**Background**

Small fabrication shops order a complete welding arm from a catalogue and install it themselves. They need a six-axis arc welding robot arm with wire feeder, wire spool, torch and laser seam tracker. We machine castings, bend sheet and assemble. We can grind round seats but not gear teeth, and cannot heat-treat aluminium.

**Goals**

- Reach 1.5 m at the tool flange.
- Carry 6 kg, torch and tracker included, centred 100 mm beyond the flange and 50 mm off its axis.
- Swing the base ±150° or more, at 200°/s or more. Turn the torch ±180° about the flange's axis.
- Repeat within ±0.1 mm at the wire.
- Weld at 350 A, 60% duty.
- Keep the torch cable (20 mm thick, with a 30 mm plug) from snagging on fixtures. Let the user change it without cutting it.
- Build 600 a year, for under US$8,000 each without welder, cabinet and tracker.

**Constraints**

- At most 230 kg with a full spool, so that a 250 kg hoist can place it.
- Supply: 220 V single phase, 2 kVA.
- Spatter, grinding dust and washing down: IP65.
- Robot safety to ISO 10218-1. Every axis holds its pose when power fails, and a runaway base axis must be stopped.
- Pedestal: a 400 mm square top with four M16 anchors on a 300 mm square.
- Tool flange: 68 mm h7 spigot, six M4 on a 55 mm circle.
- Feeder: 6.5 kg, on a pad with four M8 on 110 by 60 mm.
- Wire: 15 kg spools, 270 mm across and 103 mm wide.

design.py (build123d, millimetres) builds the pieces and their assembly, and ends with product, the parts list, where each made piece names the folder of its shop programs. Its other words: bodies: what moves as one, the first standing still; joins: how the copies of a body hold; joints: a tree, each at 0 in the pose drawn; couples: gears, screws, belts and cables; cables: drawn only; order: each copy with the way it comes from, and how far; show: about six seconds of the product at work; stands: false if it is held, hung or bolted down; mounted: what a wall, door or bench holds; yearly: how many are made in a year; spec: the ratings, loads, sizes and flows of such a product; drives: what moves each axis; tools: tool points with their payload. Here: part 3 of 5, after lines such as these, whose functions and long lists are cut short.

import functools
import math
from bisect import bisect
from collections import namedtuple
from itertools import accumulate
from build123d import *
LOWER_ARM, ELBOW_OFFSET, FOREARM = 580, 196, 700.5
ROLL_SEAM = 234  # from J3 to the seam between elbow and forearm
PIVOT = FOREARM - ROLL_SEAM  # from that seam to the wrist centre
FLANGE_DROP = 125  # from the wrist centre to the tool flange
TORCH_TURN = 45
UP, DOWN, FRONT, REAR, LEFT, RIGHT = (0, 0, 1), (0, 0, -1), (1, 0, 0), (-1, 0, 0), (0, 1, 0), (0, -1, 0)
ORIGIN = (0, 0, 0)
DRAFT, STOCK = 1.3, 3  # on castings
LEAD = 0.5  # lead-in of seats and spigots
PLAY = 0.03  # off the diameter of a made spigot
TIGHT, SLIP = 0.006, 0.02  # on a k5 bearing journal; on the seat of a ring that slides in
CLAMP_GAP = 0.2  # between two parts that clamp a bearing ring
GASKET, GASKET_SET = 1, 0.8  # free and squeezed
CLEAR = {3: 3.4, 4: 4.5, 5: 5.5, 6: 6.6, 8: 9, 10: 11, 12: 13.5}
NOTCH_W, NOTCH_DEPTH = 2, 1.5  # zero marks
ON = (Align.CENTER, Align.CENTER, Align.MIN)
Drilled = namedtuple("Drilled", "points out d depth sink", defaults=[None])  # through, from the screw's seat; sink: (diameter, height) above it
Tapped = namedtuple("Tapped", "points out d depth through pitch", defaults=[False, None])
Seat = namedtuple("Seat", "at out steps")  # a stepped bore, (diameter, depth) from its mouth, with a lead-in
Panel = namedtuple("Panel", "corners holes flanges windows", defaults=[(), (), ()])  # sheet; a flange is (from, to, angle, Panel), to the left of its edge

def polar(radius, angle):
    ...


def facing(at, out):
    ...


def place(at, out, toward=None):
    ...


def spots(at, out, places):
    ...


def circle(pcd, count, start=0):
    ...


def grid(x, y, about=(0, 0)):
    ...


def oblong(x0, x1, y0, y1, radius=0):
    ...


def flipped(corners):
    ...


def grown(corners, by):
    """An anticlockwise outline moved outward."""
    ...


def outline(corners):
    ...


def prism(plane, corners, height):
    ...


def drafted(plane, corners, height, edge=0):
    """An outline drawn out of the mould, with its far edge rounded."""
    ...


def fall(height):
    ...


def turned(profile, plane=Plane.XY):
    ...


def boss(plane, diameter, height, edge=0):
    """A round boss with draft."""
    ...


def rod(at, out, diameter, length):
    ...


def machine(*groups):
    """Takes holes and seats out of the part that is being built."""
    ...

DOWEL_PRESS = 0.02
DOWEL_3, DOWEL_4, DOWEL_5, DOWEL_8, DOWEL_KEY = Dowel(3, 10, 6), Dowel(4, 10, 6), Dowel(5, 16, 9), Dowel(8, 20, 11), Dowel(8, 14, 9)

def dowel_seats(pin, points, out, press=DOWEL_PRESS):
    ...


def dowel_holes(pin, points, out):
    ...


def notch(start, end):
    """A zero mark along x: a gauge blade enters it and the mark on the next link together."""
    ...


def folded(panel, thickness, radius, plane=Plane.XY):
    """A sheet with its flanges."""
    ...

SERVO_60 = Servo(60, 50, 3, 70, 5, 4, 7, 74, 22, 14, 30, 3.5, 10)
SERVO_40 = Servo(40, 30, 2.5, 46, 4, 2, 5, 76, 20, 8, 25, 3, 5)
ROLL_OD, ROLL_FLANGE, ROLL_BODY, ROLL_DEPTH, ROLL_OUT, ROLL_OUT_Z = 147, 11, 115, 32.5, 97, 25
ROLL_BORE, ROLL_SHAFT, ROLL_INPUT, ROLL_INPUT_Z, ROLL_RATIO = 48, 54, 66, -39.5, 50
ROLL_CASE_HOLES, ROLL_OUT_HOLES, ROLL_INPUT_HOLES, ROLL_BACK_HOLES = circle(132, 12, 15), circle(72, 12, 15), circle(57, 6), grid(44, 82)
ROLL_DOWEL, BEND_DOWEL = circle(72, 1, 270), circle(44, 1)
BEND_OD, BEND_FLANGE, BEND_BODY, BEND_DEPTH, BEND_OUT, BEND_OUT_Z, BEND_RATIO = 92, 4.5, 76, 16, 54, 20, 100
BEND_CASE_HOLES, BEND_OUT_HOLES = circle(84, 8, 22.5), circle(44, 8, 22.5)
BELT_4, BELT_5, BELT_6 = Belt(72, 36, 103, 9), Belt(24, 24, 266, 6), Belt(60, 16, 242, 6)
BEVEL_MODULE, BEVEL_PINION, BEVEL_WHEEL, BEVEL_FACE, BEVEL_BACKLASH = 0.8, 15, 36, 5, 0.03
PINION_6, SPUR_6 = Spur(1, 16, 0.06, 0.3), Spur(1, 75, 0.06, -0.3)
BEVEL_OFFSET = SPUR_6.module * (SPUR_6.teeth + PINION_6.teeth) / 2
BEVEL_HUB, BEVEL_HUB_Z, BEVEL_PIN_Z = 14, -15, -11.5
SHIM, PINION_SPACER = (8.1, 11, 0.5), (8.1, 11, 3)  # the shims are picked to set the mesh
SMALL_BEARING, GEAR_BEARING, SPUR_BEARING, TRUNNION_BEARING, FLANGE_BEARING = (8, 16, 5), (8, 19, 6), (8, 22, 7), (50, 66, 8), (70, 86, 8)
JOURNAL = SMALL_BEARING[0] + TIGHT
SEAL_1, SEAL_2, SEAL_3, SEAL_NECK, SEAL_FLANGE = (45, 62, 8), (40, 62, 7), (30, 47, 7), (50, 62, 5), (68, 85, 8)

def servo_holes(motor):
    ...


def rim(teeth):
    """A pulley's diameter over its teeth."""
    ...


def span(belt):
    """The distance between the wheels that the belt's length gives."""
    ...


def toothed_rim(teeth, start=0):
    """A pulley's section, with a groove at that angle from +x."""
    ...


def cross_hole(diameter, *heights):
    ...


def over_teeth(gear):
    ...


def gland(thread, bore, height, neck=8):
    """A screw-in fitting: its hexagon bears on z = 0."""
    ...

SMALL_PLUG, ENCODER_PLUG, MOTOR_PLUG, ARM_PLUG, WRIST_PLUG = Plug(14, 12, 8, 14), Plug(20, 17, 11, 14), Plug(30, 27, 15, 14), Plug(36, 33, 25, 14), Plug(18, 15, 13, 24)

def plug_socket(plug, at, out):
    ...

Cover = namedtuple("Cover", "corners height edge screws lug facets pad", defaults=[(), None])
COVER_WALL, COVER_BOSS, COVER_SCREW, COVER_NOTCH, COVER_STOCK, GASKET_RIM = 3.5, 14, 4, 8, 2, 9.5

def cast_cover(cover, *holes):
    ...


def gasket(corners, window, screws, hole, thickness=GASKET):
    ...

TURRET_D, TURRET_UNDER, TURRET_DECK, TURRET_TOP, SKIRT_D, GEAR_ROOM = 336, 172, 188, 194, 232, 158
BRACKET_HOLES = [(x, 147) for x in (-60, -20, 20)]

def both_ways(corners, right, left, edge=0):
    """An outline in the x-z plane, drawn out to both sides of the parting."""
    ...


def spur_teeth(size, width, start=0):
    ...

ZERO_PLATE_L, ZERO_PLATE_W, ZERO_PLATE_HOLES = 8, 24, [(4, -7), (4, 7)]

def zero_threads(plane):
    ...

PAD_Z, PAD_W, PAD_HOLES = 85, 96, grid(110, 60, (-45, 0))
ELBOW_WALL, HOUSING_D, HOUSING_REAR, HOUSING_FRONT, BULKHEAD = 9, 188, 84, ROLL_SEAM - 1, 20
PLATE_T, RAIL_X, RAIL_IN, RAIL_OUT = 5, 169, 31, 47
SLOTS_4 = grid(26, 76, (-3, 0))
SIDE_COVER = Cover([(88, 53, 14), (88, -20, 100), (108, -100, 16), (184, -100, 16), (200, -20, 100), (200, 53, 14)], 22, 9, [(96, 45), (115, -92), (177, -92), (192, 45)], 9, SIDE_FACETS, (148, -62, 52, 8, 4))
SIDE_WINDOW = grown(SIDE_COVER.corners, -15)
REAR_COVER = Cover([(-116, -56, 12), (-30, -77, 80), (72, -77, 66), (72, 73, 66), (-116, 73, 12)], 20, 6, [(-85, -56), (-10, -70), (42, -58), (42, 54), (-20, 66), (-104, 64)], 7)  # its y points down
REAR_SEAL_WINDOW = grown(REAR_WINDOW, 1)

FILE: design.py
SIDE_SEAL = (SIDE_COVER.corners, SIDE_WINDOW, SIDE_COVER.screws, CLEAR[COVER_SCREW])
REAR_SEAL = (REAR_COVER.corners, REAR_SEAL_WINDOW, REAR_COVER.screws, CLEAR[COVER_SCREW])


def make_side_gasket(): return gasket(*SIDE_SEAL)
def make_rear_gasket(): return gasket(*REAR_SEAL)


# Motor plates: the motor's face lies on z = 0; the slots along x tension the belt
MotorPlate = namedtuple("MotorPlate", "motor corners slots")
SLOT_TRAVEL, PILOT_PLAY, SLOTS_5 = 4, 0.3, [(-34, 0), (34, 0)]
PLATE_4_HALF = [(32, 33, 5), (19, 33, 2), (19, 45, 5), (-32, 45, 7)]
PLATE_4 = MotorPlate(SERVO_60, PLATE_4_HALF + flipped(PLATE_4_HALF), SLOTS_4)
PLATE_5 = MotorPlate(SERVO_40, oblong(-42, 42, -21, 21, 8), SLOTS_5)


def plate_threads(plate):
    return Tapped(spots((0, 0, PLATE_T), UP, servo_holes(plate.motor)), UP, plate.motor.screw, PLATE_T, True)


def motor_plate(plate):
    with BuildPart() as steel:
        with BuildSketch():
            add(outline(plate.corners))
            Circle((plate.motor.pilot + PILOT_PLAY) / 2, mode=Mode.SUBTRACT)
            with Locations(*plate.slots):
                SlotCenterToCenter(SLOT_TRAVEL, CLEAR[4], mode=Mode.SUBTRACT)
        extrude(amount=PLATE_T)
        machine(plate_threads(plate))
    return steel.part


def make_j4_motor_plate(): return motor_plate(PLATE_4)
def make_wrist_motor_plate(): return motor_plate(PLATE_5)


# The hollow J4 pulley: it seats on the reducer's input at z = 0 and lies toward -z
PULLEY_4_L, PULLEY_4_FLANGE = 15, 4
PULLEY_4_D = rim(BELT_4.driven) + 4
PULLEY_4_HUB = [(0, 0), (ROLL_INPUT, 0), (ROLL_INPUT, 3, LEAD), (PULLEY_4_D, 3, LEAD), (PULLEY_4_D, -PULLEY_4_FLANGE, LEAD), (0, -PULLEY_4_FLANGE)]
PULLEY_4_SCREWS = Drilled(spots((0, 0, -PULLEY_4_L), UP, ROLL_INPUT_HOLES), DOWN, CLEAR[4], PULLEY_4_L)


def make_j4_pulley():
    with BuildPart() as wheel:
        extrude(toothed_rim(BELT_4.driven, 180 / BELT_4.driven * (BELT_4.teeth % 2)), -PULLEY_4_L)
        add(turned(PULLEY_4_HUB))
        Cylinder(ROLL_BORE / 2, 2 * PULLEY_4_L, mode=Mode.SUBTRACT)
        machine(PULLEY_4_SCREWS)
    return wheel.part


# The J4 belt guard stands on the reducer's back at z = 0 and lies toward -z; the motor is toward -x. It shuts pulley, screw heads and belt off from the wrist's leads,
# and the cable tube's end runs in its bore. Its two lower screws carry the clips of the wrist's connectors, one on a higher post
SHROUD_R, SHROUD_WALL, SHROUD_L, SHROUD_BACK, SHROUD_REACH, SHROUD_BORE, SHROUD_POST, SHROUD_RISE = 39.5, 2.5, 31, 3, 50, 45.8, 10, 22
SHROUD_ROOM = [(-SHROUD_REACH, -SHROUD_R, 0), (SHROUD_R, -SHROUD_R, SHROUD_R), (SHROUD_R, SHROUD_R, SHROUD_R), (-SHROUD_REACH, SHROUD_R, 0)]
SHROUD_NOTCH = oblong(-60, -37, -34, 34, 3)  # for the motor's plate
SHROUD_POSTS = [(x, y, SHROUD_L + SHROUD_RISE * (x < 0 and y < 0)) for x, y in ROLL_BACK_HOLES]


def make_j4_belt_guard():
    with BuildPart() as guard:
        add(prism(Plane.XY, [(max(x, -SHROUD_REACH), y, r) for x, y, r in grown(SHROUD_ROOM, SHROUD_WALL)], -SHROUD_L))
        add(prism(Plane.XY, SHROUD_ROOM, SHROUD_BACK - SHROUD_L), mode=Mode.SUBTRACT)
        add([prism(Plane.XY, SHROUD_NOTCH, -SHROUD_L), rod(ORIGIN, DOWN, SHROUD_BORE, SHROUD_L)], mode=Mode.SUBTRACT)
        for x, y, height in SHROUD_POSTS:
            add(rod((x, y, 0), DOWN, SHROUD_POST, height))
            add(rod((x, y, 0), DOWN, CLEAR[5], height), mode=Mode.SUBTRACT)
    return guard.part


WRIST_SOCKET_L, WRIST_SOCKET_THREAD = 30, plug_socket(WRIST_PLUG, ORIGIN, UP)


def make_wrist_socket():
    """Its mouth lies on z = 0."""
    d, end = WRIST_PLUG.d, -WRIST_SOCKET_L
    with BuildPart() as body:
        add(turned([(0, 0), (d, 0, LEAD), (d, end, 2), (10, end), (10, end + 8), (0, end + 8)]))
        machine(WRIST_SOCKET_THREAD)
    return body.part


# ---------------------------------------------------------------- forearm, about the J4 seam
ROOT_D, ROOT_L, ROOT_RECESS, ROOT_FACE = 186, 44, 153, 42
ROOT_HUB, ROOT_WEB, ROOT_MOUTH = 112, 10, 170
ROOT_SEAT_X = HOUSING_FRONT + ROLL_OUT_Z - ROLL_SEAM
PRONG_Y, PRONG_IN, RIGHT_HUB, LEFT_HUB, PRONG_TAPER = 71, 46, 63, 59, (290, 385)
PRONG = [(44, -47, 8), (132, -47, 130), (236, -10, 220), (350, -11, 220), (412, -34, 0), (440, -56, 44), (PIVOT + 56, -56, 42), (PIVOT + 56, 56, 40), (400, 65, 500), (170, 94, 900), (56, 98, 12)]
BELT_COVER_H = 20  # 3.3 clear of the pulleys
BELT_COVER = Cover(PRONG, BELT_COVER_H, 7, [(110, -41), (232, -9.5), (366, -13), (503, -43.5), (511.5, 33.5), (372, 62), (232, 79.5), (100, 90.5)], 8, [Plane((74, 31, BELT_COVER_H), z_dir=(-0.2, 0.085, 1))])
LEAD_CLIP_SCREWS, CLIP_SPACER = {7: 90, 5: 83, 4: 37}, (4.3, 7, 12)  # the right cover's screws that carry a clip for the tracker's leads, and the way that it points
BELT_Y = 80.5
MOTOR_Y, MOTOR_Z, BAY_FLOOR, BAY_WALL, BAY_FRONT = 58, 57, 31, 5, 222
MOTOR_5_X, MOTOR_6_X = (PIVOT - math.sqrt(span(belt) ** 2 - MOTOR_Z ** 2) for belt in (BELT_5, BELT_6))
SLANT_5, SLANT_6 = (math.degrees(math.asin(MOTOR_Z / span(belt))) for belt in (BELT_5, BELT_6))
TRAY = [(57, -33, 8), (130, -33, 100), (236, 3, 200), (348, 3, 12), (348, 60, 12), (170, 82.5, 600), (63, 86, 6)]
WEB, WEB_POCKET = 6, [(60, -30, 8), (130, -30, 100), (236, 6, 200), (290, 6, 10), (290, 64, 10), (224, 72, 8), (224, 28, 10), (60, 28, 8)]  # round the motor's seat
TUBE_4_D, TUBE_4_BORE, TUBE_4_L, TUBE_4_LEDGE = 45, 42, 109, 2  # bonded in the root against a ledge
TORCH_CABLE, TORCH_PLUG, TORCH_WAY, TORCH_DROP = 20, 30, 31, 3.8

ROOT_SEAT = Seat((ROOT_SEAT_X - 4, 0, 0), REAR, [(ROLL_OUT, 4), (TUBE_4_D, ROOT_FACE - TUBE_4_LEDGE - ROOT_SEAT_X + 4), (TUBE_4_BORE + 0.4, ROOT_L + 1 - ROOT_SEAT_X + 4)])
ROOT_SCREWS = Drilled([p for p in spots((ROOT_FACE, 0, 0), FRONT, ROLL_OUT_HOLES) if p[2] < BAY_FLOOR], FRONT, CLEAR[5], ROOT_FACE - ROOT_SEAT_X)
ROOT_DOWEL = dowel_seats(DOWEL_5, spots((ROOT_SEAT_X, 0, 0), FRONT, ROLL_DOWEL), REAR)
TUBE_4_HOLES = [polar(27, angle) for angle in (-150, -90, -30)]
TUBE_4_THREADS = Tapped(spots((ROOT_FACE, 0, 0), FRONT, TUBE_4_HOLES), FRONT, 4, ROOT_FACE - ROOT_SEAT_X, True)
ROOT_NOTCH = (5, 11)  # J4's zero, from and to that x
ZERO_5 = Plane((PIVOT + 55, -PRONG_Y, 0), LEFT, FRONT)  # J5's, on a flat at the right prong's tip
ZERO_5_THREADS, ZERO_5_FLAT = zero_threads(ZERO_5), 32
# The earth stud stands on a milled seat under the right belt cover, clear of both motors; its wire comes through the hand window
FOREARM_EARTH, EARTH_SEAT = Tapped([(106, -MOTOR_Y, 63)], RIGHT, 6, MOTOR_Y - PRONG_IN, True), oblong(76, 114, 55, 71, 8)
BEND_SEAT = Seat((PIVOT, PRONG_Y, 0), LEFT, [(BEND_BODY, PRONG_Y - LEFT_HUB)])
BEND_THREADS = Tapped(spots(BEND_SEAT.at, LEFT, BEND_CASE_HOLES), LEFT, 3, 7.5)
TRUNNION_SEAT = Seat((PIVOT, -PRONG_Y, 0), RIGHT, [(TRUNNION_BEARING[1] + SLIP, TRUNNION_BEARING[2])])  # the ring sets where the J5 reducer holds the wrist
# For each prong: the way that it faces, its motor's place, and the side to which that motor's sockets point
PRONGS = [(LEFT, MOTOR_5_X, -1), (RIGHT, MOTOR_6_X, 1)]
HAND_WINDOWS = [oblong(189, 216, 38, 73, 6), oblong(65, 92, 38, 73, 6)]  # in each prong, to the plugs of the other prong's motor
COVER_THREADS = [Tapped([(x, out[1] * PRONG_Y, z) for x, z in BELT_COVER.screws], out, COVER_SCREW, 9.5) for out, _, _ in PRONGS]
PLATE_THREADS = [Tapped([(x + dx, out[1] * MOTOR_Y, MOTOR_Z) for dx, _ in SLOTS_5], out, 4, MOTOR_Y - PRONG_IN, True) for out, x, _ in PRONGS]
BAY_PORT = (74, 24)  # the wrist leads rise through the motor bay's floor


def across(corners, y0, y1):
    """An outline in the x-z plane, from y0 to y1."""
    return prism(facing((0, max(y0, y1), 0), RIGHT), corners, abs(y1 - y0))


def plate_recess(x):
    return oblong(x - 44.5, x + 44.5, MOTOR_Z - 22, MOTOR_Z + 22, 8)


def motor_window(x, sockets):
    return oblong(*sorted((x - 23 * sockets, x + 28 * sockets)), MOTOR_Z - 21, MOTOR_Z + 21, 3)

@functools.cache
def forearm_pattern():
    """The fork as one block: a core parts the prongs."""
    with BuildPart() as root:
        with BuildSketch(Plane.XY):
            add(outline([(-STOCK, 0), (ROOT_L + 14, 0), (ROOT_L + 14, 47, 0), (ROOT_L - 4, ROOT_D / 2 - 12, 30), (18, ROOT_D / 2, 20), (-STOCK, ROOT_D / 2)]))
        revolve(axis=Axis.X)
    with BuildPart() as arm:
        add(both_ways(grown(PRONG, fall(PRONG_Y)), PRONG_Y + STOCK, PRONG_Y + STOCK))
        add(root.part)
        for pocket, depth in ((TRAY, PRONG_Y - MOTOR_Y), (WEB_POCKET, PRONG_Y + STOCK - PRONG_IN - WEB)):
            add([drafted(facing((0, PRONG_Y + STOCK, 0), RIGHT), pocket, depth, 2), drafted(facing((0, -PRONG_Y - STOCK, 0), LEFT), flipped(pocket), depth, 2)], mode=Mode.SUBTRACT)
    return arm.part


@functools.cache
def forearm_room():
    right, left = ([(ROOT_FACE, -PRONG_IN, 4), (PRONG_TAPER[0], -PRONG_IN, 200), (PRONG_TAPER[1], -hub, 100), (PIVOT + 80, -hub, 0)] for hub in (RIGHT_HUB, LEFT_HUB))
    with BuildPart() as room:
        add(prism(Plane.XY.offset(-80), right + flipped(left), 190))
        add(across([(0, BAY_FLOOR), (BAY_FRONT, BAY_FLOOR, 14), (BAY_FRONT + 12, 120), (0, 120)], -80, 80), mode=Mode.SUBTRACT)
        add(across([(58, BAY_FLOOR + BAY_WALL - 0.5, 3), (BAY_FRONT - BAY_WALL, BAY_FLOOR + BAY_WALL - 0.5, 8), (BAY_FRONT - 2, 82, 6), (170, 88, 200), (63, 91, 4)], -PRONG_IN, PRONG_IN))
        for (out, x, sockets), hand_window in zip(PRONGS, HAND_WINDOWS):
            add([across(window, out[1] * PRONG_IN, out[1] * (MOTOR_Y + STOCK)) for window in (motor_window(x, sockets), hand_window)])
        add(rod((BAY_PORT[0], 0, BAY_FLOOR - 1), UP, BAY_PORT[1], BAY_WALL + 2))
        add(turned([(0, -STOCK), (ROOT_MOUTH, -STOCK), (ROOT_MOUTH, 16), (ROOT_RECESS, ROOT_FACE - ROOT_WEB, 2), (ROOT_HUB, ROOT_FACE - ROOT_WEB, 3), (ROOT_HUB, ROOT_SEAT_X - 4 - STOCK),
                    (TUBE_4_BORE - 2 * STOCK, ROOT_SEAT_X - 4 - STOCK), (TUBE_4_BORE - 2 * STOCK, ROOT_L + 2), (0, ROOT_L + 2)], facing(ORIGIN, FRONT)))
        add([rod(Vector(seat.at) - Vector(seat.out) * 14, seat.out, seat.steps[0][0] - 2 * STOCK, 14 + STOCK) for seat in (BEND_SEAT, TRUNNION_SEAT)])
    return room.part


def make_forearm():
    with BuildPart() as arm:
        add(forearm_pattern())
        add(forearm_room(), mode=Mode.SUBTRACT)
        split(bisect_by=facing(ORIGIN, FRONT))
        add([across(oblong(36, PIVOT + 70, -70, 110), side * PRONG_Y, side * 100) for side in (-1, 1)], mode=Mode.SUBTRACT)
        add([across(plate_recess(x), out[1] * MOTOR_Y, out[1] * PRONG_Y) for out, x, _ in PRONGS], mode=Mode.SUBTRACT)
        add(across(EARTH_SEAT, -MOTOR_Y, -PRONG_Y), mode=Mode.SUBTRACT)
        add(rod(ROOT_SEAT.at, REAR, ROOT_HUB + 4, STOCK), mode=Mode.SUBTRACT)
        add(across(notch(*ROOT_NOTCH), NOTCH_DEPTH - ROOT_D / 2, -ROOT_D), mode=Mode.SUBTRACT)
        add(prism(ZERO_5, oblong(0, ZERO_PLATE_L + 1, -ZERO_5_FLAT, ZERO_5_FLAT), 2), mode=Mode.SUBTRACT)
        machine(ROOT_SEAT, BEND_SEAT, TRUNNION_SEAT, ROOT_SCREWS, ROOT_DOWEL, TUBE_4_THREADS, FOREARM_EARTH, ZERO_5_THREADS, BEND_THREADS, *COVER_THREADS, *PLATE_THREADS)
    return arm.part


def make_right_belt_cover(): return cast_cover(BELT_COVER)


def make_left_belt_cover():
    with BuildPart() as lid:
        add(mirror(make_right_belt_cover(), Plane.XZ, mode=Mode.PRIVATE))
    return lid.part


BELT_SEAL = (PRONG, grown(PRONG, -GASKET_RIM), BELT_COVER.screws, CLEAR[COVER_SCREW])


def make_belt_gasket(): return gasket(*BELT_SEAL)


# The steel J4 cable tube shields the cables from the reducer's spinning bore. With the liner drawn out, the wrist's leads pass it with their plugs on
J4_TUBE = [(TUBE_4_BORE, -TUBE_4_L, 0.8), (TUBE_4_D - PLAY, -TUBE_4_L, 0.3), (TUBE_4_D - PLAY, 0, LEAD), (TUBE_4_BORE, 0, 0.3)]
# The J4 liner: its flange seats on z = 0, and y points up. Its bore passes the torch cable's plug, and runs on into the elbow as a sleeve for the wrist's leads
# to wind round. These lie in the open channel above it, so that it slides in under them, and rise to the motor bay in its hood
LINER_4_WALL, LINER_4_FLANGE, LINER_4_T, LINER_4_SLEEVE, LINER_4_HOOD, CHANNEL_W, CHANNEL_TOP = 1.5, 63, 4, 160, 50, 33, 11
LINER_4_SCREWS = Drilled(spots((0, 0, LINER_4_T), UP, TUBE_4_HOLES), UP, CLEAR[4], LINER_4_T)


def make_j4_cable_tube(): return turned(J4_TUBE)


def make_j4_liner():
    half, guided, rear = CHANNEL_W / 2, TUBE_4_L + TUBE_4_LEDGE, -LINER_4_SLEEVE
    with BuildPart() as liner:
        add(turned([(0, -guided), (TUBE_4_BORE - 0.4, -guided, 2), (TUBE_4_BORE - 0.4, 0), (0, 0)]))
        split(bisect_by=facing((0, CHANNEL_TOP, 0), RIGHT))
        add(rod(ORIGIN, UP, LINER_4_FLANGE, LINER_4_T))
        add(prism(Plane.XY.offset(LINER_4_T), oblong(-half - LINER_4_WALL, half + LINER_4_WALL, -TORCH_DROP, BAY_FLOOR - 0.5), LINER_4_HOOD - LINER_4_T))
        add(prism(Plane.XY.offset(rear), oblong(-half, half, 0, LINER_4_FLANGE), LINER_4_HOOD - LINER_4_WALL - rear), mode=Mode.SUBTRACT)
        with Locations((0, -TORCH_DROP)):
            add(rod((0, 0, rear), UP, TORCH_WAY + 2 * LINER_4_WALL, LINER_4_HOOD - rear))
            add(turned([(0, rear), (TORCH_WAY + 1.5, rear), (TORCH_WAY, rear + 3), (TORCH_WAY, LINER_4_HOOD - 3), (TORCH_WAY + 1.5, LINER_4_HOOD), (0, LINER_4_HOOD)]), mode=Mode.SUBTRACT)
        machine(LINER_4_SCREWS)
    return liner.part


PLUG_BODY, PLUG_GRIP = (12, 13, 14), 3  # angled plugs of the wrist motors


def make_wrist_motor_plug():
    """The socket's mouth lies at the origin and faces +x."""
    long, wide, high = PLUG_BODY
    with BuildPart() as plug:
        add(prism(facing((-PLUG_GRIP, 0, 0), FRONT), oblong(-high / 2, high / 2, -wide / 2, wide / 2, 2), long))
        add(rod(ORIGIN, REAR, 0.24 * SERVO_40.frame - 0.04, PLUG_GRIP), mode=Mode.SUBTRACT)
    return plug.part


# ---------------------------------------------------------------- wrist, about the wrist centre
DRUM_R, DRUM_TOP, DRUM_FACE, PLATE_FACE, PLATE_NOSE, PLATE_BOSS = 52, -62, -98, -112, -118, 94
DRUM_HALF = [(26, -65, 6), (30, -38, 6), (50.4, -31, 7), (*polar(DRUM_R / math.cos(math.radians(10)), 7), DRUM_R), (40.6, 45, 7)]
DRUM = [*DRUM_HALF, (0, DRUM_R + 1, DRUM_R), *[(-x, y, r) for x, y, r in DRUM_HALF[::-1]]]
DRUM_HOLES = [(side * x, y) for x, y in ((20.5, -59.5), (44.5, -25), (34, 39)) for side in (-1, 1)]
EAR_Y, EAR_STEP, EAR_NOTCH = -61, (-74, -78), (-72, -60)  # the ear steps in where it passes the right prong, and bears J5's zero there
CHEEK = [(23, -72, 0), (21, -33, 18), (32, -13, 32), (32, 32, 32), (-32, 32, 32), (-32, -13, 32), (-21, -33, 18), (-23, -72, 0)]
CHEEK_RIGHT, CHEEK_LEFT, CHEEK_GAP = 63, 54, (-24, 33)
CHEEK_POCKET = 34  # lightens the left cheek
PINION_SEAT, PINION_PHASE = 61.5, -90 - SLANT_6 - 180 / BEVEL_PINION
PINION_BEARING_Y = (PINION_SEAT, PINION_SEAT + GEAR_BEARING[2] + PINION_SPACER[2])
DRUM_ROOM, GEAR_BORE, GEAR_FLOOR, ROOM_ROOF, BEVEL_TOP = 91, 34, -30, -70, -20
DRUM_CORE, EAR_ROOM = 78, oblong(-19.5, 19.5, -57.5, -24, 8)  # the ear holds the flange's pinion
FLANGE_D, FLANGE_BORE, FLANGE_PCD, FLANGE_PILOT, FLANGE_COLLAR = 68, 43, 55, 48, 74
BEARING_TOP, BEARING_FOOT, SEAL_TOP, NECK_TOP = -96, -104, -110, -63
DRUM_SPIGOT, SPIGOT_TOP = 92, -90  # on the plate, which it centres in the drum
TRUNNION_HOLES, RETAINER_HOLES, RETAINER_T = circle(41, 4, 45), circle(29, 2), 2

GEAR_SEAT = Seat((0, -CHEEK_RIGHT, 0), RIGHT, [(GEAR_BORE, CHEEK_RIGHT + GEAR_FLOOR)])
TRUNNION_THREADS = Tapped(spots(GEAR_SEAT.at, RIGHT, TRUNNION_HOLES), RIGHT, 3, 9)
OUTPUT_SEAT = Seat((0, CHEEK_LEFT, 0), LEFT, [(BEND_OUT, BEND_OUT_Z + CHEEK_LEFT - PRONG_Y), (CHEEK_POCKET, CHEEK_LEFT - CHEEK_GAP[1] - 4)])
OUTPUT_THREADS = Tapped(spots((0, PRONG_Y - BEND_OUT_Z, 0), LEFT, BEND_OUT_HOLES), LEFT, 3, 9.5)
OUTPUT_DOWEL = dowel_seats(DOWEL_3, spots((0, PRONG_Y - BEND_OUT_Z, 0), RIGHT, BEND_DOWEL), LEFT)
BEVEL_SEAT = Seat((0, -BEVEL_OFFSET, ROOM_ROOF), DOWN, [(SPUR_BEARING[1] + SLIP, SPUR_BEARING[2]), (SMALL_BEARING[1] + SLIP, BEVEL_TOP + SHIM[2] - ROOM_ROOF), (13, -ROOM_ROOF - 14)])
RETAINER_THREADS = Tapped(spots(BEVEL_SEAT.at, DOWN, RETAINER_HOLES), DOWN, 3, 7.5)
NECK_SEAT = Seat((0, 0, ROOM_ROOF), DOWN, [SEAL_NECK[1:], (SEAL_NECK[0] + 2, DRUM_TOP - ROOM_ROOF)])
DRUM_SEAT = Seat((0, 0, DRUM_FACE), DOWN, [(DRUM_SPIGOT, SPIGOT_TOP + 0.5 - DRUM_FACE), (DRUM_ROOM, ROOM_ROOF - DRUM_FACE)])
DRUM_THREADS = Tapped([(x, y, DRUM_FACE) for x, y in DRUM_HOLES], DOWN, 4, 12.5)


@functools.cache
def wrist_pattern():
    under = DRUM_FACE - STOCK - 1
    with BuildPart() as wrist:
        add(both_ways(oblong(-60, 60, under, DRUM_TOP + 1.5), 70, 70))
        add(prism(Plane.XY.offset(under - 1), DRUM, 55), mode=Mode.INTERSECT)
        add(prism(facing((-40, 0, 0), FRONT), [(EAR_Y, 0), (-70, 0), (-70, EAR_STEP[1]), (DRUM_HALF[0][1], EAR_STEP[1]), (EAR_Y, EAR_STEP[0])], 80), mode=Mode.SUBTRACT)
        add(both_ways(CHEEK, CHEEK_RIGHT - 4, CHEEK_LEFT - 7, 1.5))
        add([boss(facing(ORIGIN, RIGHT), 56.5, CHEEK_RIGHT + STOCK), boss(facing(ORIGIN, LEFT), 61, CHEEK_LEFT + STOCK)])
    return wrist.part


@functools.cache
def wrist_room():
    """The gap between the cheeks and the way through the drum."""
    with BuildPart() as room:
        add(prism(facing((-60, 0, 0), FRONT), oblong(*CHEEK_GAP, DRUM_TOP, 45, 3), 120))
        add(rod((0, 0, DRUM_TOP + 1), DOWN, SEAL_NECK[0] + 2 - 2 * STOCK, 20))
        add(rod((0, 0, ROOM_ROOF - STOCK), DOWN, DRUM_CORE, 38))
    return room.part


def make_wrist_housing():
    with BuildPart() as wrist:
        add(wrist_pattern())
        add(wrist_room(), mode=Mode.SUBTRACT)
        split(bisect_by=Plane.XY.offset(DRUM_FACE))
        split(bisect_by=facing(OUTPUT_SEAT.at, RIGHT))
        add(rod(GEAR_SEAT.at, RIGHT, 60, STOCK), mode=Mode.SUBTRACT)
        add(prism(Plane.XY.offset(DRUM_FACE), EAR_ROOM, ROOM_ROOF - DRUM_FACE), mode=Mode.SUBTRACT)
        add(prism(Plane((0, EAR_Y, 0), UP, LEFT), notch(*EAR_NOTCH), NOTCH_DEPTH), mode=Mode.SUBTRACT)
        machine(GEAR_SEAT, OUTPUT_SEAT, BEVEL_SEAT, NECK_SEAT, DRUM_SEAT, TRUNNION_THREADS, OUTPUT_THREADS, OUTPUT_DOWEL, RETAINER_THREADS, DRUM_THREADS)
    return wrist.part


NOSE_PAD, NOSE_R = (11, -51.5), PLATE_BOSS / 2
NOSE_HALF = [(*NOSE_PAD, 2), (NOSE_PAD[0], -46.3, 4.5), (NOSE_R, -31.7, NOSE_R), (NOSE_R, NOSE_R, NOSE_R)]
NOSE = NOSE_HALF + [(-x, y, r) for x, y, r in NOSE_HALF[::-1]]
RING_R, PLATE_RING_Z = 49, -114
RING_HALF = [(*NOSE_PAD, 2), (RING_R, -26.5, RING_R), (RING_R, RING_R, RING_R)]
PLATE_RING = RING_HALF + [(-x, y, r) for x, y, r in RING_HALF[::-1]]
FLANGE_NOTCH = (49, 54)  # J6's zero in the pad and in the torch adapter, from and to that radius
# The flange bearing alone guides the torch, so it is bought with 0 to 0.012 of preload in place of clearance
# It sits wholly in the plate: bore, shoulder and the threaded ring that clamps it are closed all round.
# The plate seats face to face on the drum, with liquid gasket, so its screws put no load on the bearing
LOCK_D, LOCK_PITCH, LOCK_RELIEF, LOCK_BORE, LOCK_NOSE, LOCK_SLOT = 88, 1, (88.2, 2), 80.5, (85.5, 1.5), (4, 1.5)
LOCK_END = BEARING_TOP + LOCK_RELIEF[1]
PLATE_SEATS = [(LOCK_D, SPIGOT_TOP), (LOCK_D, LOCK_END), (LOCK_RELIEF[0], LOCK_END), (LOCK_RELIEF[0], BEARING_TOP), (FLANGE_BEARING[1], BEARING_TOP, LEAD), (FLANGE_BEARING[1], BEARING_FOOT),
               (LOCK_BORE, BEARING_FOOT), (LOCK_BORE, SEAL_TOP), (SEAL_FLANGE[1], SEAL_TOP), (SEAL_FLANGE[1], PLATE_NOSE, LEAD)]
PLATE_SPIGOT = [(DRUM_SPIGOT - PLAY, DRUM_FACE), (DRUM_SPIGOT - PLAY, SPIGOT_TOP, LEAD)]
PLATE_SCREWS = Drilled([(x, y, PLATE_FACE + 4.5) for x, y in DRUM_HOLES], DOWN, CLEAR[4], DRUM_FACE - PLATE_FACE - 4.5, (7.6, PLATE_FACE + 4.5 - PLATE_RING_Z))
LOCK_RING = [(LOCK_BORE, BEARING_TOP, 0.3), (LOCK_NOSE[0], BEARING_TOP), (LOCK_NOSE[0], BEARING_TOP + LOCK_NOSE[1]), (LOCK_D, BEARING_TOP + LOCK_NOSE[1], 0.7), (LOCK_D, SPIGOT_TOP), (LOCK_BORE, SPIGOT_TOP)]


def make_wrist_plate():
    with BuildPart() as plate:
        add(prism(Plane.XY.offset(PLATE_FACE), DRUM, DRUM_FACE - PLATE_FACE))
        add(prism(Plane.XY.offset(PLATE_RING_Z), PLATE_RING, PLATE_FACE - PLATE_RING_Z))
        add(prism(Plane.XY.offset(PLATE_NOSE), NOSE, PLATE_FACE - PLATE_NOSE))
        add(turned([(0, DRUM_FACE), *PLATE_SPIGOT, (0, SPIGOT_TOP)]))
        add(turned([(0, SPIGOT_TOP), *PLATE_SEATS, (DRUM_SPIGOT, PLATE_NOSE), (0, PLATE_NOSE - 1)]), mode=Mode.SUBTRACT)
        add(prism(Plane((0, 0, PLATE_NOSE), RIGHT, UP), notch(*FLANGE_NOTCH), NOTCH_DEPTH), mode=Mode.SUBTRACT)
        machine(PLATE_SCREWS)
    return plate.part


def make_bearing_lock_ring():
    with BuildPart() as ring:
        add(turned(LOCK_RING))
        with Locations((0, 0, SPIGOT_TOP - LOCK_SLOT[1])):
            with PolarLocations(LOCK_D / 2, 4):  # for the spanner
                Box(LOCK_D / 4, *LOCK_SLOT, align=ON, mode=Mode.SUBTRACT)
    return ring.part


# The trunnion: it seats on the right cheek at z = 0 and runs outward along +z
TRUNNION_L, TRUNNION_LIP, TRUNNION_NOSE = TRUNNION_BEARING[2], PINION_BEARING_Y[1] + GEAR_BEARING[2] - CHEEK_RIGHT, 26
TRUNNION = [(28, -4, 0.3), (GEAR_BORE - PLAY, -4, LEAD), (GEAR_BORE - PLAY, 0), (TRUNNION_BEARING[0], 0, LEAD), (TRUNNION_BEARING[0], TRUNNION_L), (54, TRUNNION_L), (54, TRUNNION_L + 3, LEAD),
            (TRUNNION_NOSE, TRUNNION_L + 3), (TRUNNION_NOSE, TRUNNION_LIP + 2, LEAD), (16, TRUNNION_LIP + 2), (16, TRUNNION_LIP),
            (GEAR_BEARING[1] + SLIP, TRUNNION_LIP), (GEAR_BEARING[1] + SLIP, PINION_SEAT - CHEEK_RIGHT, 0.3), (28, PINION_SEAT - CHEEK_RIGHT)]
TRUNNION_SCREWS = Drilled(spots((0, 0, TRUNNION_L), UP, TRUNNION_HOLES), UP, CLEAR[3], TRUNNION_L, (6, 3))


def make_trunnion():
    with BuildPart() as trunnion:
        add(turned(TRUNNION))
        machine(TRUNNION_SCREWS)
    return trunnion.part


# The mesh pushes the bevel shaft down, on to its shim and the lower bearing
PINION_6_TEETH, SPUR_6_TEETH, PINION_6_PIN_Z = (-82, -72.5), (-81.5, -73.5), -85.5
BEVEL_SHOULDER, BEVEL_END = ROOM_ROOF + SPUR_BEARING[2] + SHIM[2], SPIGOT_TOP + 1
BEVEL_SHAFT = [(0, -4.5), (JOURNAL, -4.5, LEAD), (JOURNAL, BEVEL_TOP - SMALL_BEARING[2]), (10, BEVEL_TOP - SMALL_BEARING[2]), (10, BEVEL_SHOULDER), (JOURNAL, BEVEL_SHOULDER), (JOURNAL, BEVEL_END, LEAD), (0, BEVEL_END)]
BEVEL_PIN_HOLES = cross_hole(JOURNAL, PINION_6_PIN_Z, BEVEL_PIN_Z)


def make_bevel_shaft():
    with BuildPart() as shaft:
        add(turned(BEVEL_SHAFT))
        machine(BEVEL_PIN_HOLES)
    return shaft.part


RETAINER = Panel(oblong(-19, 19, -11.5, 11.5, 8), [(0, 0, 19), *((x, y, CLEAR[3]) for x, y in RETAINER_HOLES)])


def make_bearing_retainer(): return folded(RETAINER, RETAINER_T, 0)


PINION_6_BORE, PINION_6_PIN = SPUR_BEARING[0] + SLIP, cross_hole(BEVEL_HUB, PINION_6_PIN_Z)
PINION_6_BLANK = [(PINION_6_BORE, BEVEL_END, 0.3), (BEVEL_HUB, BEVEL_END, LEAD), (BEVEL_HUB, PINION_6_TEETH[0]), *((over_teeth(PINION_6), z) for z in PINION_6_TEETH), (PINION_6_BORE, PINION_6_TEETH[1], 0.3)]


def make_flange_pinion():
    with BuildPart() as pinion:
        with Locations((0, 0, PINION_6_TEETH[0])):
            add(spur_teeth(PINION_6, PINION_6_TEETH[1] - PINION_6_TEETH[0]))
        add(rod((0, 0, BEVEL_END), UP, BEVEL_HUB, PINION_6_TEETH[0] - BEVEL_END))
        add(turned(PINION_6_BLANK), mode=Mode.INTERSECT)
        machine(PINION_6_PIN)
    return pinion.part


# The hollow wheel runs in grease between the two seals: the neck seal bears above its teeth, and the waist under them lets the hob run out
SPUR_6_END, LINER_SEAT, COLLAR_TOP = BEARING_FOOT + CLAMP_GAP, BEARING_FOOT + 5.5, BEARING_TOP + 2
SPUR_6_NECK = [(FLANGE_BORE, NECK_TOP, 1), (SEAL_NECK[0], NECK_TOP, 1), (SEAL_NECK[0], SPUR_6_TEETH[1])]
SPUR_6_FOOT = [(FLANGE_COLLAR, BEARING_TOP), (FLANGE_BEARING[0], BEARING_TOP), (FLANGE_BEARING[0], SPUR_6_END, LEAD), (FLANGE_PILOT, SPUR_6_END, 0.3), (FLANGE_PILOT, LINER_SEAT), (FLANGE_BORE, LINER_SEAT)]
SPUR_6_THREADS = Tapped(spots((0, 0, SPUR_6_END), UP, circle(FLANGE_PCD, 6, 30)), DOWN, 4, COLLAR_TOP - SPUR_6_END, True)
SPUR_6_WEB_HOLES = Drilled(spots((0, 0, SPUR_6_TEETH[1]), UP, circle(60, 16)), UP, 7, SPUR_6_TEETH[1] - SPUR_6_TEETH[0])  # they lighten it
FLANGE_DOWEL = circle(FLANGE_PCD, 1, 15)
SPUR_6_DOWEL = dowel_seats(DOWEL_3, spots((0, 0, SPUR_6_END), UP, FLANGE_DOWEL), DOWN)


def make_flange_wheel():
    with BuildPart() as wheel:
        with Locations((0, 0, SPUR_6_TEETH[0])):
            add(spur_teeth(SPUR_6, SPUR_6_TEETH[1] - SPUR_6_TEETH[0], 180 / SPUR_6.teeth - 90 - TORCH_TURN))
        Cylinder(FLANGE_BORE / 2, 2 * FLANGE_DROP, mode=Mode.SUBTRACT)
        add(turned([*SPUR_6_NECK, (SEAL_NECK[0], COLLAR_TOP), (FLANGE_COLLAR, COLLAR_TOP), *SPUR_6_FOOT]))
        machine(SPUR_6_THREADS, SPUR_6_DOWEL, SPUR_6_WEB_HOLES)
    return wheel.part


# The liner keeps the torch cable off the wheel's edge; its collar lies between wheel and flange
LINER_BORE, LINER_FOOT = 37, BEARING_FOOT + 3.1
LINER = [(LINER_BORE, DRUM_TOP, 1.5), (FLANGE_BORE - 0.15, DRUM_TOP, LEAD), (FLANGE_BORE - 0.15, LINER_SEAT - 0.1), (FLANGE_PILOT - 0.4, LINER_SEAT - 0.1), (FLANGE_PILOT - 0.4, LINER_FOOT), (LINER_BORE, LINER_FOOT, 1)]


def make_wrist_liner(): return turned(LINER)


# The tool flange: spigot 68 h7, six M4 on a 55 circle. One of its counterbores is deeper and reamed 8 H7: the dowel that clocks a tool goes in over the screw
SPIGOT, SPIGOT_END = FLANGE_D - PLAY / 2, BEARING_FOOT - 4
FLANGE = [(FLANGE_BORE, -FLANGE_DROP, LEAD), (SPIGOT, -FLANGE_DROP, 0.8), (SPIGOT, SPIGOT_END), (FLANGE_COLLAR, SPIGOT_END), (FLANGE_COLLAR, BEARING_FOOT),
          (FLANGE_PILOT - PLAY, BEARING_FOOT), (FLANGE_PILOT - PLAY, BEARING_FOOT + 3, LEAD), (FLANGE_BORE, BEARING_FOOT + 3)]
FLANGE_SCREW_SPOTS, FLANGE_SINK, FLANGE_KEY_SINK = circle(FLANGE_PCD, 6, 30), (7.5, 4.5), (DOWEL_KEY.d + SLIP, 10)
FLANGE_SCREWS, FLANGE_KEY_SCREW = (Drilled(spots((0, 0, sink[1] - FLANGE_DROP), UP, places), DOWN, CLEAR[4], BEARING_FOOT + FLANGE_DROP - sink[1], sink)
                                   for places, sink in ((FLANGE_SCREW_SPOTS[1:], FLANGE_SINK), (FLANGE_SCREW_SPOTS[:1], FLANGE_KEY_SINK)))
FLANGE_THREADS = Tapped(spots((0, 0, -FLANGE_DROP), UP, circle(FLANGE_PCD, 6)), DOWN, 4, 9)
FLANGE_DOWEL_HOLE = dowel_holes(DOWEL_3, spots((0, 0, BEARING_FOOT), UP, FLANGE_DOWEL), UP)


def make_tool_flange():
    with BuildPart() as flange:
        add(turned(FLANGE))
        machine(FLANGE_SCREWS, FLANGE_KEY_SCREW, FLANGE_THREADS, FLANGE_DOWEL_HOLE)
    return flange.part


# ---------------------------------------------------------------- torch and seam tracker, about the flange's face
ADAPTER_D, ADAPTER_LIP, ADAPTER_T, MOUNT_PCD, MOUNT_PILOT = 106, 6, 13, 97, 80
ADAPTER = [(FLANGE_BORE, 0), (FLANGE_D, 0), (FLANGE_D, ADAPTER_LIP, LEAD), (ADAPTER_D, ADAPTER_LIP, 1), (ADAPTER_D, -ADAPTER_T, LEAD), (MOUNT_PILOT, -ADAPTER_T, LEAD), (MOUNT_PILOT, 2 - ADAPTER_T), (FLANGE_BORE, 2 - ADAPTER_T)]
ADAPTER_SCREWS = Drilled(spots((0, 0, 7 - ADAPTER_T), UP, circle(FLANGE_PCD, 6)), DOWN, CLEAR[4], ADAPTER_T - 7, (8, 5))
ADAPTER_THREADS = Tapped(spots((0, 0, -ADAPTER_T), UP, circle(MOUNT_PCD, 8, 22.5)), DOWN, 4, 9)
ADAPTER_KEY = Drilled(spots(ORIGIN, UP, FLANGE_SCREW_SPOTS[:1]), UP, DOWEL_KEY.d - DOWEL_PRESS, ADAPTER_T - 2)  # ties the adapter's zero notch to the flange
ADAPTER_DOWEL = dowel_seats(DOWEL_4, [(46, 0, -ADAPTER_T)], DOWN)  # each torch goes back in the same place
COLLAR_Z, MOUNT_Z, BOOT_Z, NUT_Z, NECK_D, NECK_BEND_Z, NECK_RADIUS, NECK_ANGLE = -19, -66, -146, (-190, -160), 18, -285, 80, 20
MOUNT_SCREWS = Drilled(spots((0, 0, COLLAR_Z), UP, circle(MOUNT_PCD, 8, 22.5)), DOWN, CLEAR[4], -ADAPTER_T - COLLAR_Z, (8.4, 18))
NOZZLE, NOZZLE_END = Pos(-NECK_RADIUS, 0, NECK_BEND_Z) * Rot(0, NECK_ANGLE, 0) * Pos(NECK_RADIUS, 0, 0), -74


def make_torch_adapter():
    with BuildPart() as adapter:
        add(turned(ADAPTER))
        add(prism(Plane((0, 0, ADAPTER_LIP), RIGHT, UP), notch(*FLANGE_NOTCH), -NOTCH_DEPTH), mode=Mode.SUBTRACT)
        machine(ADAPTER_SCREWS, ADAPTER_THREADS, ADAPTER_KEY, ADAPTER_DOWEL)
    return adapter.part


def make_collision_sensor():
    pilot = MOUNT_PILOT - PLAY
    with BuildPart() as sensor:
        add(turned([(FLANGE_BORE, 1.5 - ADAPTER_T), (pilot, 1.5 - ADAPTER_T, LEAD), (pilot, -ADAPTER_T), (ADAPTER_D, -ADAPTER_T), (ADAPTER_D, COLLAR_Z, LEAD), (98, COLLAR_Z), (98, -40, LEAD), (96, -40), (96, -41), (98, -41, LEAD),
                    (98, MOUNT_Z, 1.5), (FLANGE_BORE, MOUNT_Z)]))
        machine(MOUNT_SCREWS, dowel_holes(DOWEL_4, ADAPTER_DOWEL.points, UP))
        add([rod(at, DOWN, 4, COLLAR_Z - MOUNT_Z) for at in MOUNT_SCREWS.points], mode=Mode.SUBTRACT)  # ways for the key
        with Locations(*[Rot(0, 0, angle) * place((49, 0, MOUNT_Z + 6), FRONT) for angle in range(45, 360, 90)]):  # sockets of the boot's set screws
            Hole(2, 3)
    return sensor.part


def make_torch_boot():
    with BuildPart() as boot:
        add(turned([(FLANGE_BORE, MOUNT_Z), (92, MOUNT_Z), (92, -78, 2), (68, -98, 3), (64, BOOT_Z + 4, 2), (58, BOOT_Z), (30, BOOT_Z), (30, -100), (FLANGE_BORE, -100)]))
        add(prism(facing((24, 0, -118), FRONT), oblong(-11, 11, -16, 16, 4), 17))  # clamp of the cable assembly
        with Locations(*[facing((41, 0, z), FRONT) for z in (-110, -126)]):
            Hole(4, 3)
    return boot.part


def make_torch_neck():
    with BuildPart() as neck:
        add(turned([(0, -100), (30, -100), (30, BOOT_Z), (38, BOOT_Z), (38, NUT_Z[1], 1), (30, NUT_Z[1]), (30, NUT_Z[0] + 4), (NECK_D, NUT_Z[0] + 4), (NECK_D, NECK_BEND_Z), (0, NECK_BEND_Z)]))
        revolve(Plane.XY.offset(NECK_BEND_Z) * Face(Wire.make_circle(NECK_D / 2)), Axis((-NECK_RADIUS, 0, NECK_BEND_Z), LEFT), NECK_ANGLE)
        add(NOZZLE * turned([(0, 0), (NECK_D, 0), (24, -5), (24, -22, 1), (19, -22), (19, -40), (8, -44), (8, -66), (4, NOZZLE_END + 1), (0, NOZZLE_END + 1)]))  # tip holder and contact tip
    return neck.part


def make_neck_nut():
    with BuildPart() as nut:
        add(turned([(30, NUT_Z[1]), (44, NUT_Z[1], 1.5), (44, NUT_Z[0], 3), (NECK_D, NUT_Z[0]), (NECK_D, NUT_Z[0] + 4), (30, NUT_Z[0] + 4)]))
        add([rod((x, y, NUT_Z[0]), UP, 6, 30) for x, y in circle(48, 6, 20)], mode=Mode.SUBTRACT)  # grip flutes
    return nut.part


def make_gas_nozzle(): return turned([(19, -22), (25, -22, 0.8), (25, -52), (20, NOZZLE_END, 0.6), (15, NOZZLE_END), (19, -50)])


CLAMP_Z, CLAMP_H, CLAMP_SIDE, CLAMP_SPLIT, CLAMP_REACH, CLAMP_CAP = -216, 36, 26, 0.75, 44, 20
CLAMP_HOLES_AT = grid(30, 20)
CLAMP_BODY = [(CLAMP_SPLIT, -CLAMP_SIDE, 0), (CLAMP_REACH, -CLAMP_SIDE, 2), (CLAMP_REACH, -6, 4), (22, 21, 6), (CLAMP_SPLIT, 21, 0)]
CLAMP_LID = [(-CLAMP_CAP, -CLAMP_SIDE, 6), (-CLAMP_SPLIT, -CLAMP_SIDE, 0), (-CLAMP_SPLIT, 21, 0), (-CLAMP_CAP, 21, 6)]
CLAMP_THREADS = Tapped(spots((CLAMP_SPLIT, 0, CLAMP_Z), REAR, CLAMP_HOLES_AT), REAR, 4, 10)
CLAMP_SCREWS = Drilled(spots((5 - CLAMP_CAP + 1, 0, CLAMP_Z), REAR, CLAMP_HOLES_AT), REAR, CLEAR[4], CLAMP_CAP - 6 - CLAMP_SPLIT, (8, 6))
LINK_T, LINK_HOLES = 5, [(32, CLAMP_Z + 9), (32, CLAMP_Z - 9)]
LINK_THREADS = Tapped(spots((0, -CLAMP_SIDE, 0), RIGHT, LINK_HOLES), RIGHT, 5, 9)
TRACKER = Pos(89, 0, -229) * Rot(0, 17, 0)
TRACKER_THREADS = Tapped(spots((0, -CLAMP_SIDE, 0), RIGHT, [(-29, 12), (-29, -6)]), RIGHT, 5, 9)
TRACKER_HOLES = [((at := (TRACKER * Pos(p)).position).X, at.Z) for p in TRACKER_THREADS.points]
LINK = Panel([(22, CLAMP_Z - 18, 5), (64, CLAMP_Z - 20, 7), (75, CLAMP_Z + 16, 7), (22, CLAMP_Z + 18, 5)], [(x, z, CLEAR[5]) for x, z in LINK_HOLES + TRACKER_HOLES])
TRACKER_PLUGS, AIR_INLET = [(5, -6, 57), (22, 6, 57)], (60, 0, -54)


def clamp_half(corners, *holes):
    with BuildPart() as half:
        add(prism(Plane.XY.offset(CLAMP_Z - CLAMP_H / 2), corners, CLAMP_H))
        add(rod((0, 0, CLAMP_Z - CLAMP_H / 2), UP, NECK_D, CLAMP_H), mode=Mode.SUBTRACT)
        machine(*holes)
    return half.part


def make_tracker_clamp(): return clamp_half(CLAMP_BODY, CLAMP_THREADS, LINK_THREADS)
def make_clamp_cap(): return clamp_half(CLAMP_LID, CLAMP_SCREWS)
def make_tracker_link(): return folded(LINK, LINK_T, 0)


def make_tracker_body():
    with BuildPart() as body:
        add(prism(Plane.XY.offset(-39), oblong(-38, 32, -CLAMP_SIDE, CLAMP_SIDE, 3), 78))
        chamfer(body.faces().sort_by(Axis.Z)[-1].edges(), 1.5)
        add([across(oblong(x - 2, x + 2, -30, 30, 1.9), side * (CLAMP_SIDE - 2), side * CLAMP_SIDE) for x in (12, 20) for side in (-1, 1)], mode=Mode.SUBTRACT)  # cooling slots
        add([rod(at, DOWN, 12, 18) for at in TRACKER_PLUGS])
        add(prism(facing((32, 0, 10), FRONT), oblong(-20, 20, -22, 22, 3), 8))  # laser driver
        machine(TRACKER_THREADS)
    return body.part

def make_tracker_head():
    with BuildPart() as head:
        add(prism(Plane.XY.offset(-66), oblong(-38, 28, -CLAMP_SIDE - 2, CLAMP_SIDE + 2, 6), 27))
        with Locations(*[facing((x, 0, -66), DOWN) for x in (-20, 12)]):  # camera and laser windows
            Hole(9, 4)
    return head.part


def make_spatter_shield():
    with BuildPart() as shield:
        add(prism(Plane.XY.offset(-80), oblong(-42, 52, -CLAMP_SIDE - 4, CLAMP_SIDE + 4, 6), 14))
        add(prism(Plane.XY.offset(-66), oblong(28, 52, -CLAMP_SIDE, CLAMP_SIDE, 5), 20))  # air knife
        add(rod(AIR_INLET, REAR, 10, 9))
        add(prism(Plane.XY.offset(-80), oblong(-32, 24, -14, 14, 4), 14), mode=Mode.SUBTRACT)
    return shield.part


# ---------------------------------------------------------------- wire feeder, on its rails at z = 0
FEEDER_X, FEEDER_PLATE_T, SPACER_H = -163, 5, 8
FEEDER_L, FEEDER_NEAR, FEEDER_FAR, FEEDER_FLOOR, FEEDER_TOP, FEEDER_EDGE, DOOR_T = 196, -78, 22, 19, 186, 13, 2
FEEDER_Z = PAD_Z + FEEDER_PLATE_T + SPACER_H
WIRE_Z = ELBOW_OFFSET - FEEDER_Z
FEEDER_FEET = grid(75, 54, (-14.5, -26))
FEEDER_THREADS = Tapped(spots(ORIGIN, UP, FEEDER_FEET), DOWN, 6, 14)
FEEDER_SECTION = [(FEEDER_NEAR + FEEDER_EDGE, FEEDER_FLOOR, 6), (FEEDER_FAR - FEEDER_EDGE, FEEDER_FLOOR, 6), (FEEDER_FAR, FEEDER_FLOOR + FEEDER_EDGE, 6), (FEEDER_FAR, FEEDER_TOP - FEEDER_EDGE, 6),
                  (FEEDER_FAR - FEEDER_EDGE, FEEDER_TOP, 6), (FEEDER_NEAR + FEEDER_EDGE, FEEDER_TOP, 6), (FEEDER_NEAR, FEEDER_TOP - FEEDER_EDGE, 6), (FEEDER_NEAR, FEEDER_FLOOR + FEEDER_EDGE, 6)]
DOOR_SEAL, DOOR_GROOVE = oblong(-84, 84, 46, 166, 8), place((0, FEEDER_NEAR + DOOR_T + GASKET_SET, 0), RIGHT)  # the door's gasket lies in a groove of the case
FEEDER_FRONT, FEEDER_INLET, FEEDER_OUTLET = FEEDER_L / 2, -FEEDER_L / 2 - 26, FEEDER_L / 2 + 40
# The torch cable ends in a plug that passes the wrist, the J4 liner and the elbow's rear port; a screw holds its power pin in the feeder
POWER_PIN, POWER_PIN_L, TORCH_PLUG_L, OUTLET_D = 16, 22, 64, 36
PIN_SCREW = Tapped([(FEEDER_OUTLET - 12, 0, WIRE_Z + OUTLET_D / 2)], UP, 5, (OUTLET_D - POWER_PIN) / 2 + 0.5, True)
WELD_TERMINAL, FEEDER_SOCKET, GAS_NIPPLE, BOOT_AT = (-50, 70), (-56, 116), (-20, 40), (-12, 166)
DOOR_THREADS = Tapped(spots((0, FEEDER_NEAR + DOOR_T, 0), RIGHT, [(-90, 39), (90, 39)]), RIGHT, 3, 8)
TERMINAL_D, TERMINAL_L = 22, 60
FEEDER_PLATE = Panel([(-238, -76, 6), (-124, -76, 6), (-124, -44, 8), (22, -44, 6), (22, 44, 6), (-124, 44, 6), (-150, 20, 20), (-238, 20, 6)],
                     [*((x, y, CLEAR[8]) for x, y in PAD_HOLES), *((FEEDER_X + x, y, CLEAR[6]) for x, y in FEEDER_FEET)])


def make_feeder_plate(): return folded(FEEDER_PLATE, FEEDER_PLATE_T, 0)


def feeder_shell(inset):
    return prism(facing((-FEEDER_L / 2, 0, 0), FRONT), grown(FEEDER_SECTION, -inset), FEEDER_L)


def feeder_skin():
    """The door wraps the near side and both its bevels."""
    with BuildPart() as skin:
        add(feeder_shell(0))
        add(feeder_shell(DOOR_T), mode=Mode.SUBTRACT)
        split(bisect_by=facing((0, FEEDER_NEAR + 15, 0), RIGHT))
    return skin.part


def make_feeder_gasket():
    """It stands on its groove's floor, and the door squeezes it."""
    with BuildPart() as ring:
        extrude(outline(DOOR_SEAL), GASKET)
        extrude(outline(grown(DOOR_SEAL, -6)), GASKET, mode=Mode.SUBTRACT)
    return ring.part


def make_wire_feeder():
    with BuildPart() as feeder:
        add(feeder_shell(DOOR_T))
        add([across(oblong(-68, 40, 0, FEEDER_FLOOR + 12, 2), y - 9, y + 9) for _, y in FEEDER_FEET[1:3]])
        add(turned([(0, FEEDER_INLET), (13, FEEDER_INLET, 1), (13, FEEDER_INLET + 14), (20, FEEDER_INLET + 14, 1), (20, 0), (OUTLET_D, 0), (OUTLET_D, FEEDER_OUTLET, 2), (0, FEEDER_OUTLET)],
                   facing((0, 0, WIRE_Z), FRONT)))  # wire inlet and torch socket
        add([rod((FEEDER_FRONT, *at), FRONT, d, length) for at, d, length in ((WELD_TERMINAL, 40, 14), (FEEDER_SOCKET, 20, 12), (GAS_NIPPLE, 11, 16), (BOOT_AT, TERMINAL_D, TERMINAL_L))])
        add(prism(Plane.XY.offset(FEEDER_TOP - DOOR_T), oblong(66, 96, -22, 6, 3), 9))  # door catch
        add(prism(Plane.XY.offset(FEEDER_TOP - DOOR_T), oblong(12, 68, -60, -44, 3), 6))  # its slide
        add(DOOR_GROOVE * make_feeder_gasket(), mode=Mode.SUBTRACT)
        machine(FEEDER_THREADS, DOOR_THREADS, PIN_SCREW, Seat((FEEDER_OUTLET, 0, WIRE_Z), FRONT, [(POWER_PIN, POWER_PIN_L + 1)]))
    return feeder.part


def make_torch_cable_plug():
    pin = POWER_PIN - PLAY
    return turned([(0, -POWER_PIN_L), (pin, -POWER_PIN_L, 1), (pin, 0), (TORCH_PLUG, 0, LEAD), (TORCH_PLUG, 20), (26, TORCH_PLUG_L, 1), (0, TORCH_PLUG_L)])


def make_feeder_door():
    with BuildPart() as door:
        add(feeder_skin())
        add([rod(at, RIGHT, CLEAR[3], DOOR_T) for at in DOOR_THREADS.points], mode=Mode.SUBTRACT)
    return door.part


def make_terminal_boot(): return turned([(0, TERMINAL_L), (TERMINAL_D - 0.06, TERMINAL_L), (TERMINAL_D - 0.06, 0), (34, 0), (34, 22, 2), (29, 24), (29, 84, 4), (20, 100, 2), (0, 100)])


# ---------------------------------------------------------------- spool, on the bracket's face at z = 0
SPOOL_AT, BRACKET_T, BRACKET_R, BRACKET_X = (-10, 240, 452), 8, 12, (-75, 35)
SPOOL_D, SPOOL_Z, SPOOL_W, SPOOL_FLANGE, SPOOL_CORE, SPOOL_BORE, COIL_D = 270, 18, 103, 7, 160, 51, 254
GUARD_D, GUARD_W, GUARD_T, GUARD_SEAM, GUARD_LAP, GUARD_SLOT = 312, 142, 2.5, 40, 8, -4
SPINDLE_D, SPINDLE_HOLES, NUT_H, HUB_PITCH = 22, circle(48, 3, 90), 12, 3
SPINDLE_THREADS = [Tapped(spots((0, 0, GUARD_T), UP, SPINDLE_HOLES), DOWN, 8, 10, True), Tapped([(0, 0, GUARD_W - GUARD_T)], UP, 6, 12)]
TAB_AT, TAB_TILT, TAB_W, TAB_L, TAB_HOLE = (-217, 549), 40, 44, 78, 16.5
# The wire is live back to the spool: two shoulder bushes keep its fitting and nut off the bracket
INSULATOR_D, INSULATOR_T, FITTING_NECK = 26, 3, 28
WIRE_Y = SPOOL_AT[1] + SPOOL_Z + SPOOL_W / 2
TAB_ENDS = [(TAB_AT[0] + x, TAB_AT[1] + z) for x, z in circle(TAB_W, 2, 180 + TAB_TILT)]
BRACKET_PLANE, BRACKET_LOW = facing((0, SPOOL_AT[1], 0), RIGHT), TURRET_DECK + BRACKET_R + BRACKET_T
BRACKET_REACH = SPOOL_AT[1] - BRACKET_R - BRACKET_T
BRACKET = Panel([(BRACKET_X[0], BRACKET_LOW), (BRACKET_X[1], BRACKET_LOW), (BRACKET_X[1], 500, 45), (-120, 500, 60), TAB_ENDS[1], TAB_ENDS[0], (-150, 440, 60), (BRACKET_X[0], 410, 50)],
                [(SPOOL_AT[0] + x, SPOOL_AT[2] - y, CLEAR[8]) for x, y in SPINDLE_HOLES],
                [((BRACKET_X[1], BRACKET_LOW), (BRACKET_X[0], BRACKET_LOW), 90,
                  Panel([(0, 0), (BRACKET_X[1] - BRACKET_X[0], 0), (BRACKET_X[1] - BRACKET_X[0], 87, 8), (0, 87, 8)], [(BRACKET_X[1] - x, BRACKET_REACH - y, CLEAR[8]) for x, y in BRACKET_HOLES])),
                 (*TAB_ENDS, -90, Panel([(0, 0), (TAB_W, 0), (TAB_W, TAB_L, 15), (0, TAB_L, 15)], [(TAB_W / 2, WIRE_Y - SPOOL_AT[1] - BRACKET_R, TAB_HOLE)]))])


def make_spool_bracket(): return folded(BRACKET, BRACKET_T, BRACKET_R, BRACKET_PLANE)


def make_insulating_bush():
    """Its shoulder bears on z = 0."""
    neck, length = TAB_HOLE - 0.5, BRACKET_T / 2 - 0.1
    return turned([(12.1, -length), (neck, -length, 0.3), (neck, 0), (INSULATOR_D, 0), (INSULATOR_D, INSULATOR_T), (12.1, INSULATOR_T)])


def make_conduit_fitting():
    with BuildPart() as fitting:
        add(gland(12, 4, 26, FITTING_NECK))
        add(turned([(0, -FITTING_NECK), (9, -FITTING_NECK), (4, 8 - FITTING_NECK), (0, 8 - FITTING_NECK)]), mode=Mode.SUBTRACT)  # funnel for the wire
    return fitting.part


def make_spool_spindle():
    top = SPOOL_Z + SPOOL_W + NUT_H + 0.2
    with BuildPart() as spindle:
        add(turned([(0, GUARD_T), (70, GUARD_T), (70, GUARD_T + 10), (SPINDLE_D, GUARD_T + 10), (SPINDLE_D, top), (34, top), (34, GUARD_W - GUARD_T, 1), (0, GUARD_W - GUARD_T)]))
        machine(*SPINDLE_THREADS)
    return spindle.part


def make_spool_hub():
    back, top = GUARD_T + 10.2, SPOOL_Z + SPOOL_W + NUT_H
    return turned([(SPINDLE_D + 0.2, back), (100, back), (100, SPOOL_Z), (SPOOL_BORE - 0.2, SPOOL_Z), (SPOOL_BORE - 0.2, top - NUT_H), (SPOOL_BORE - 1, top - NUT_H), (SPOOL_BORE - 1, top), (SPINDLE_D + 0.2, top)])
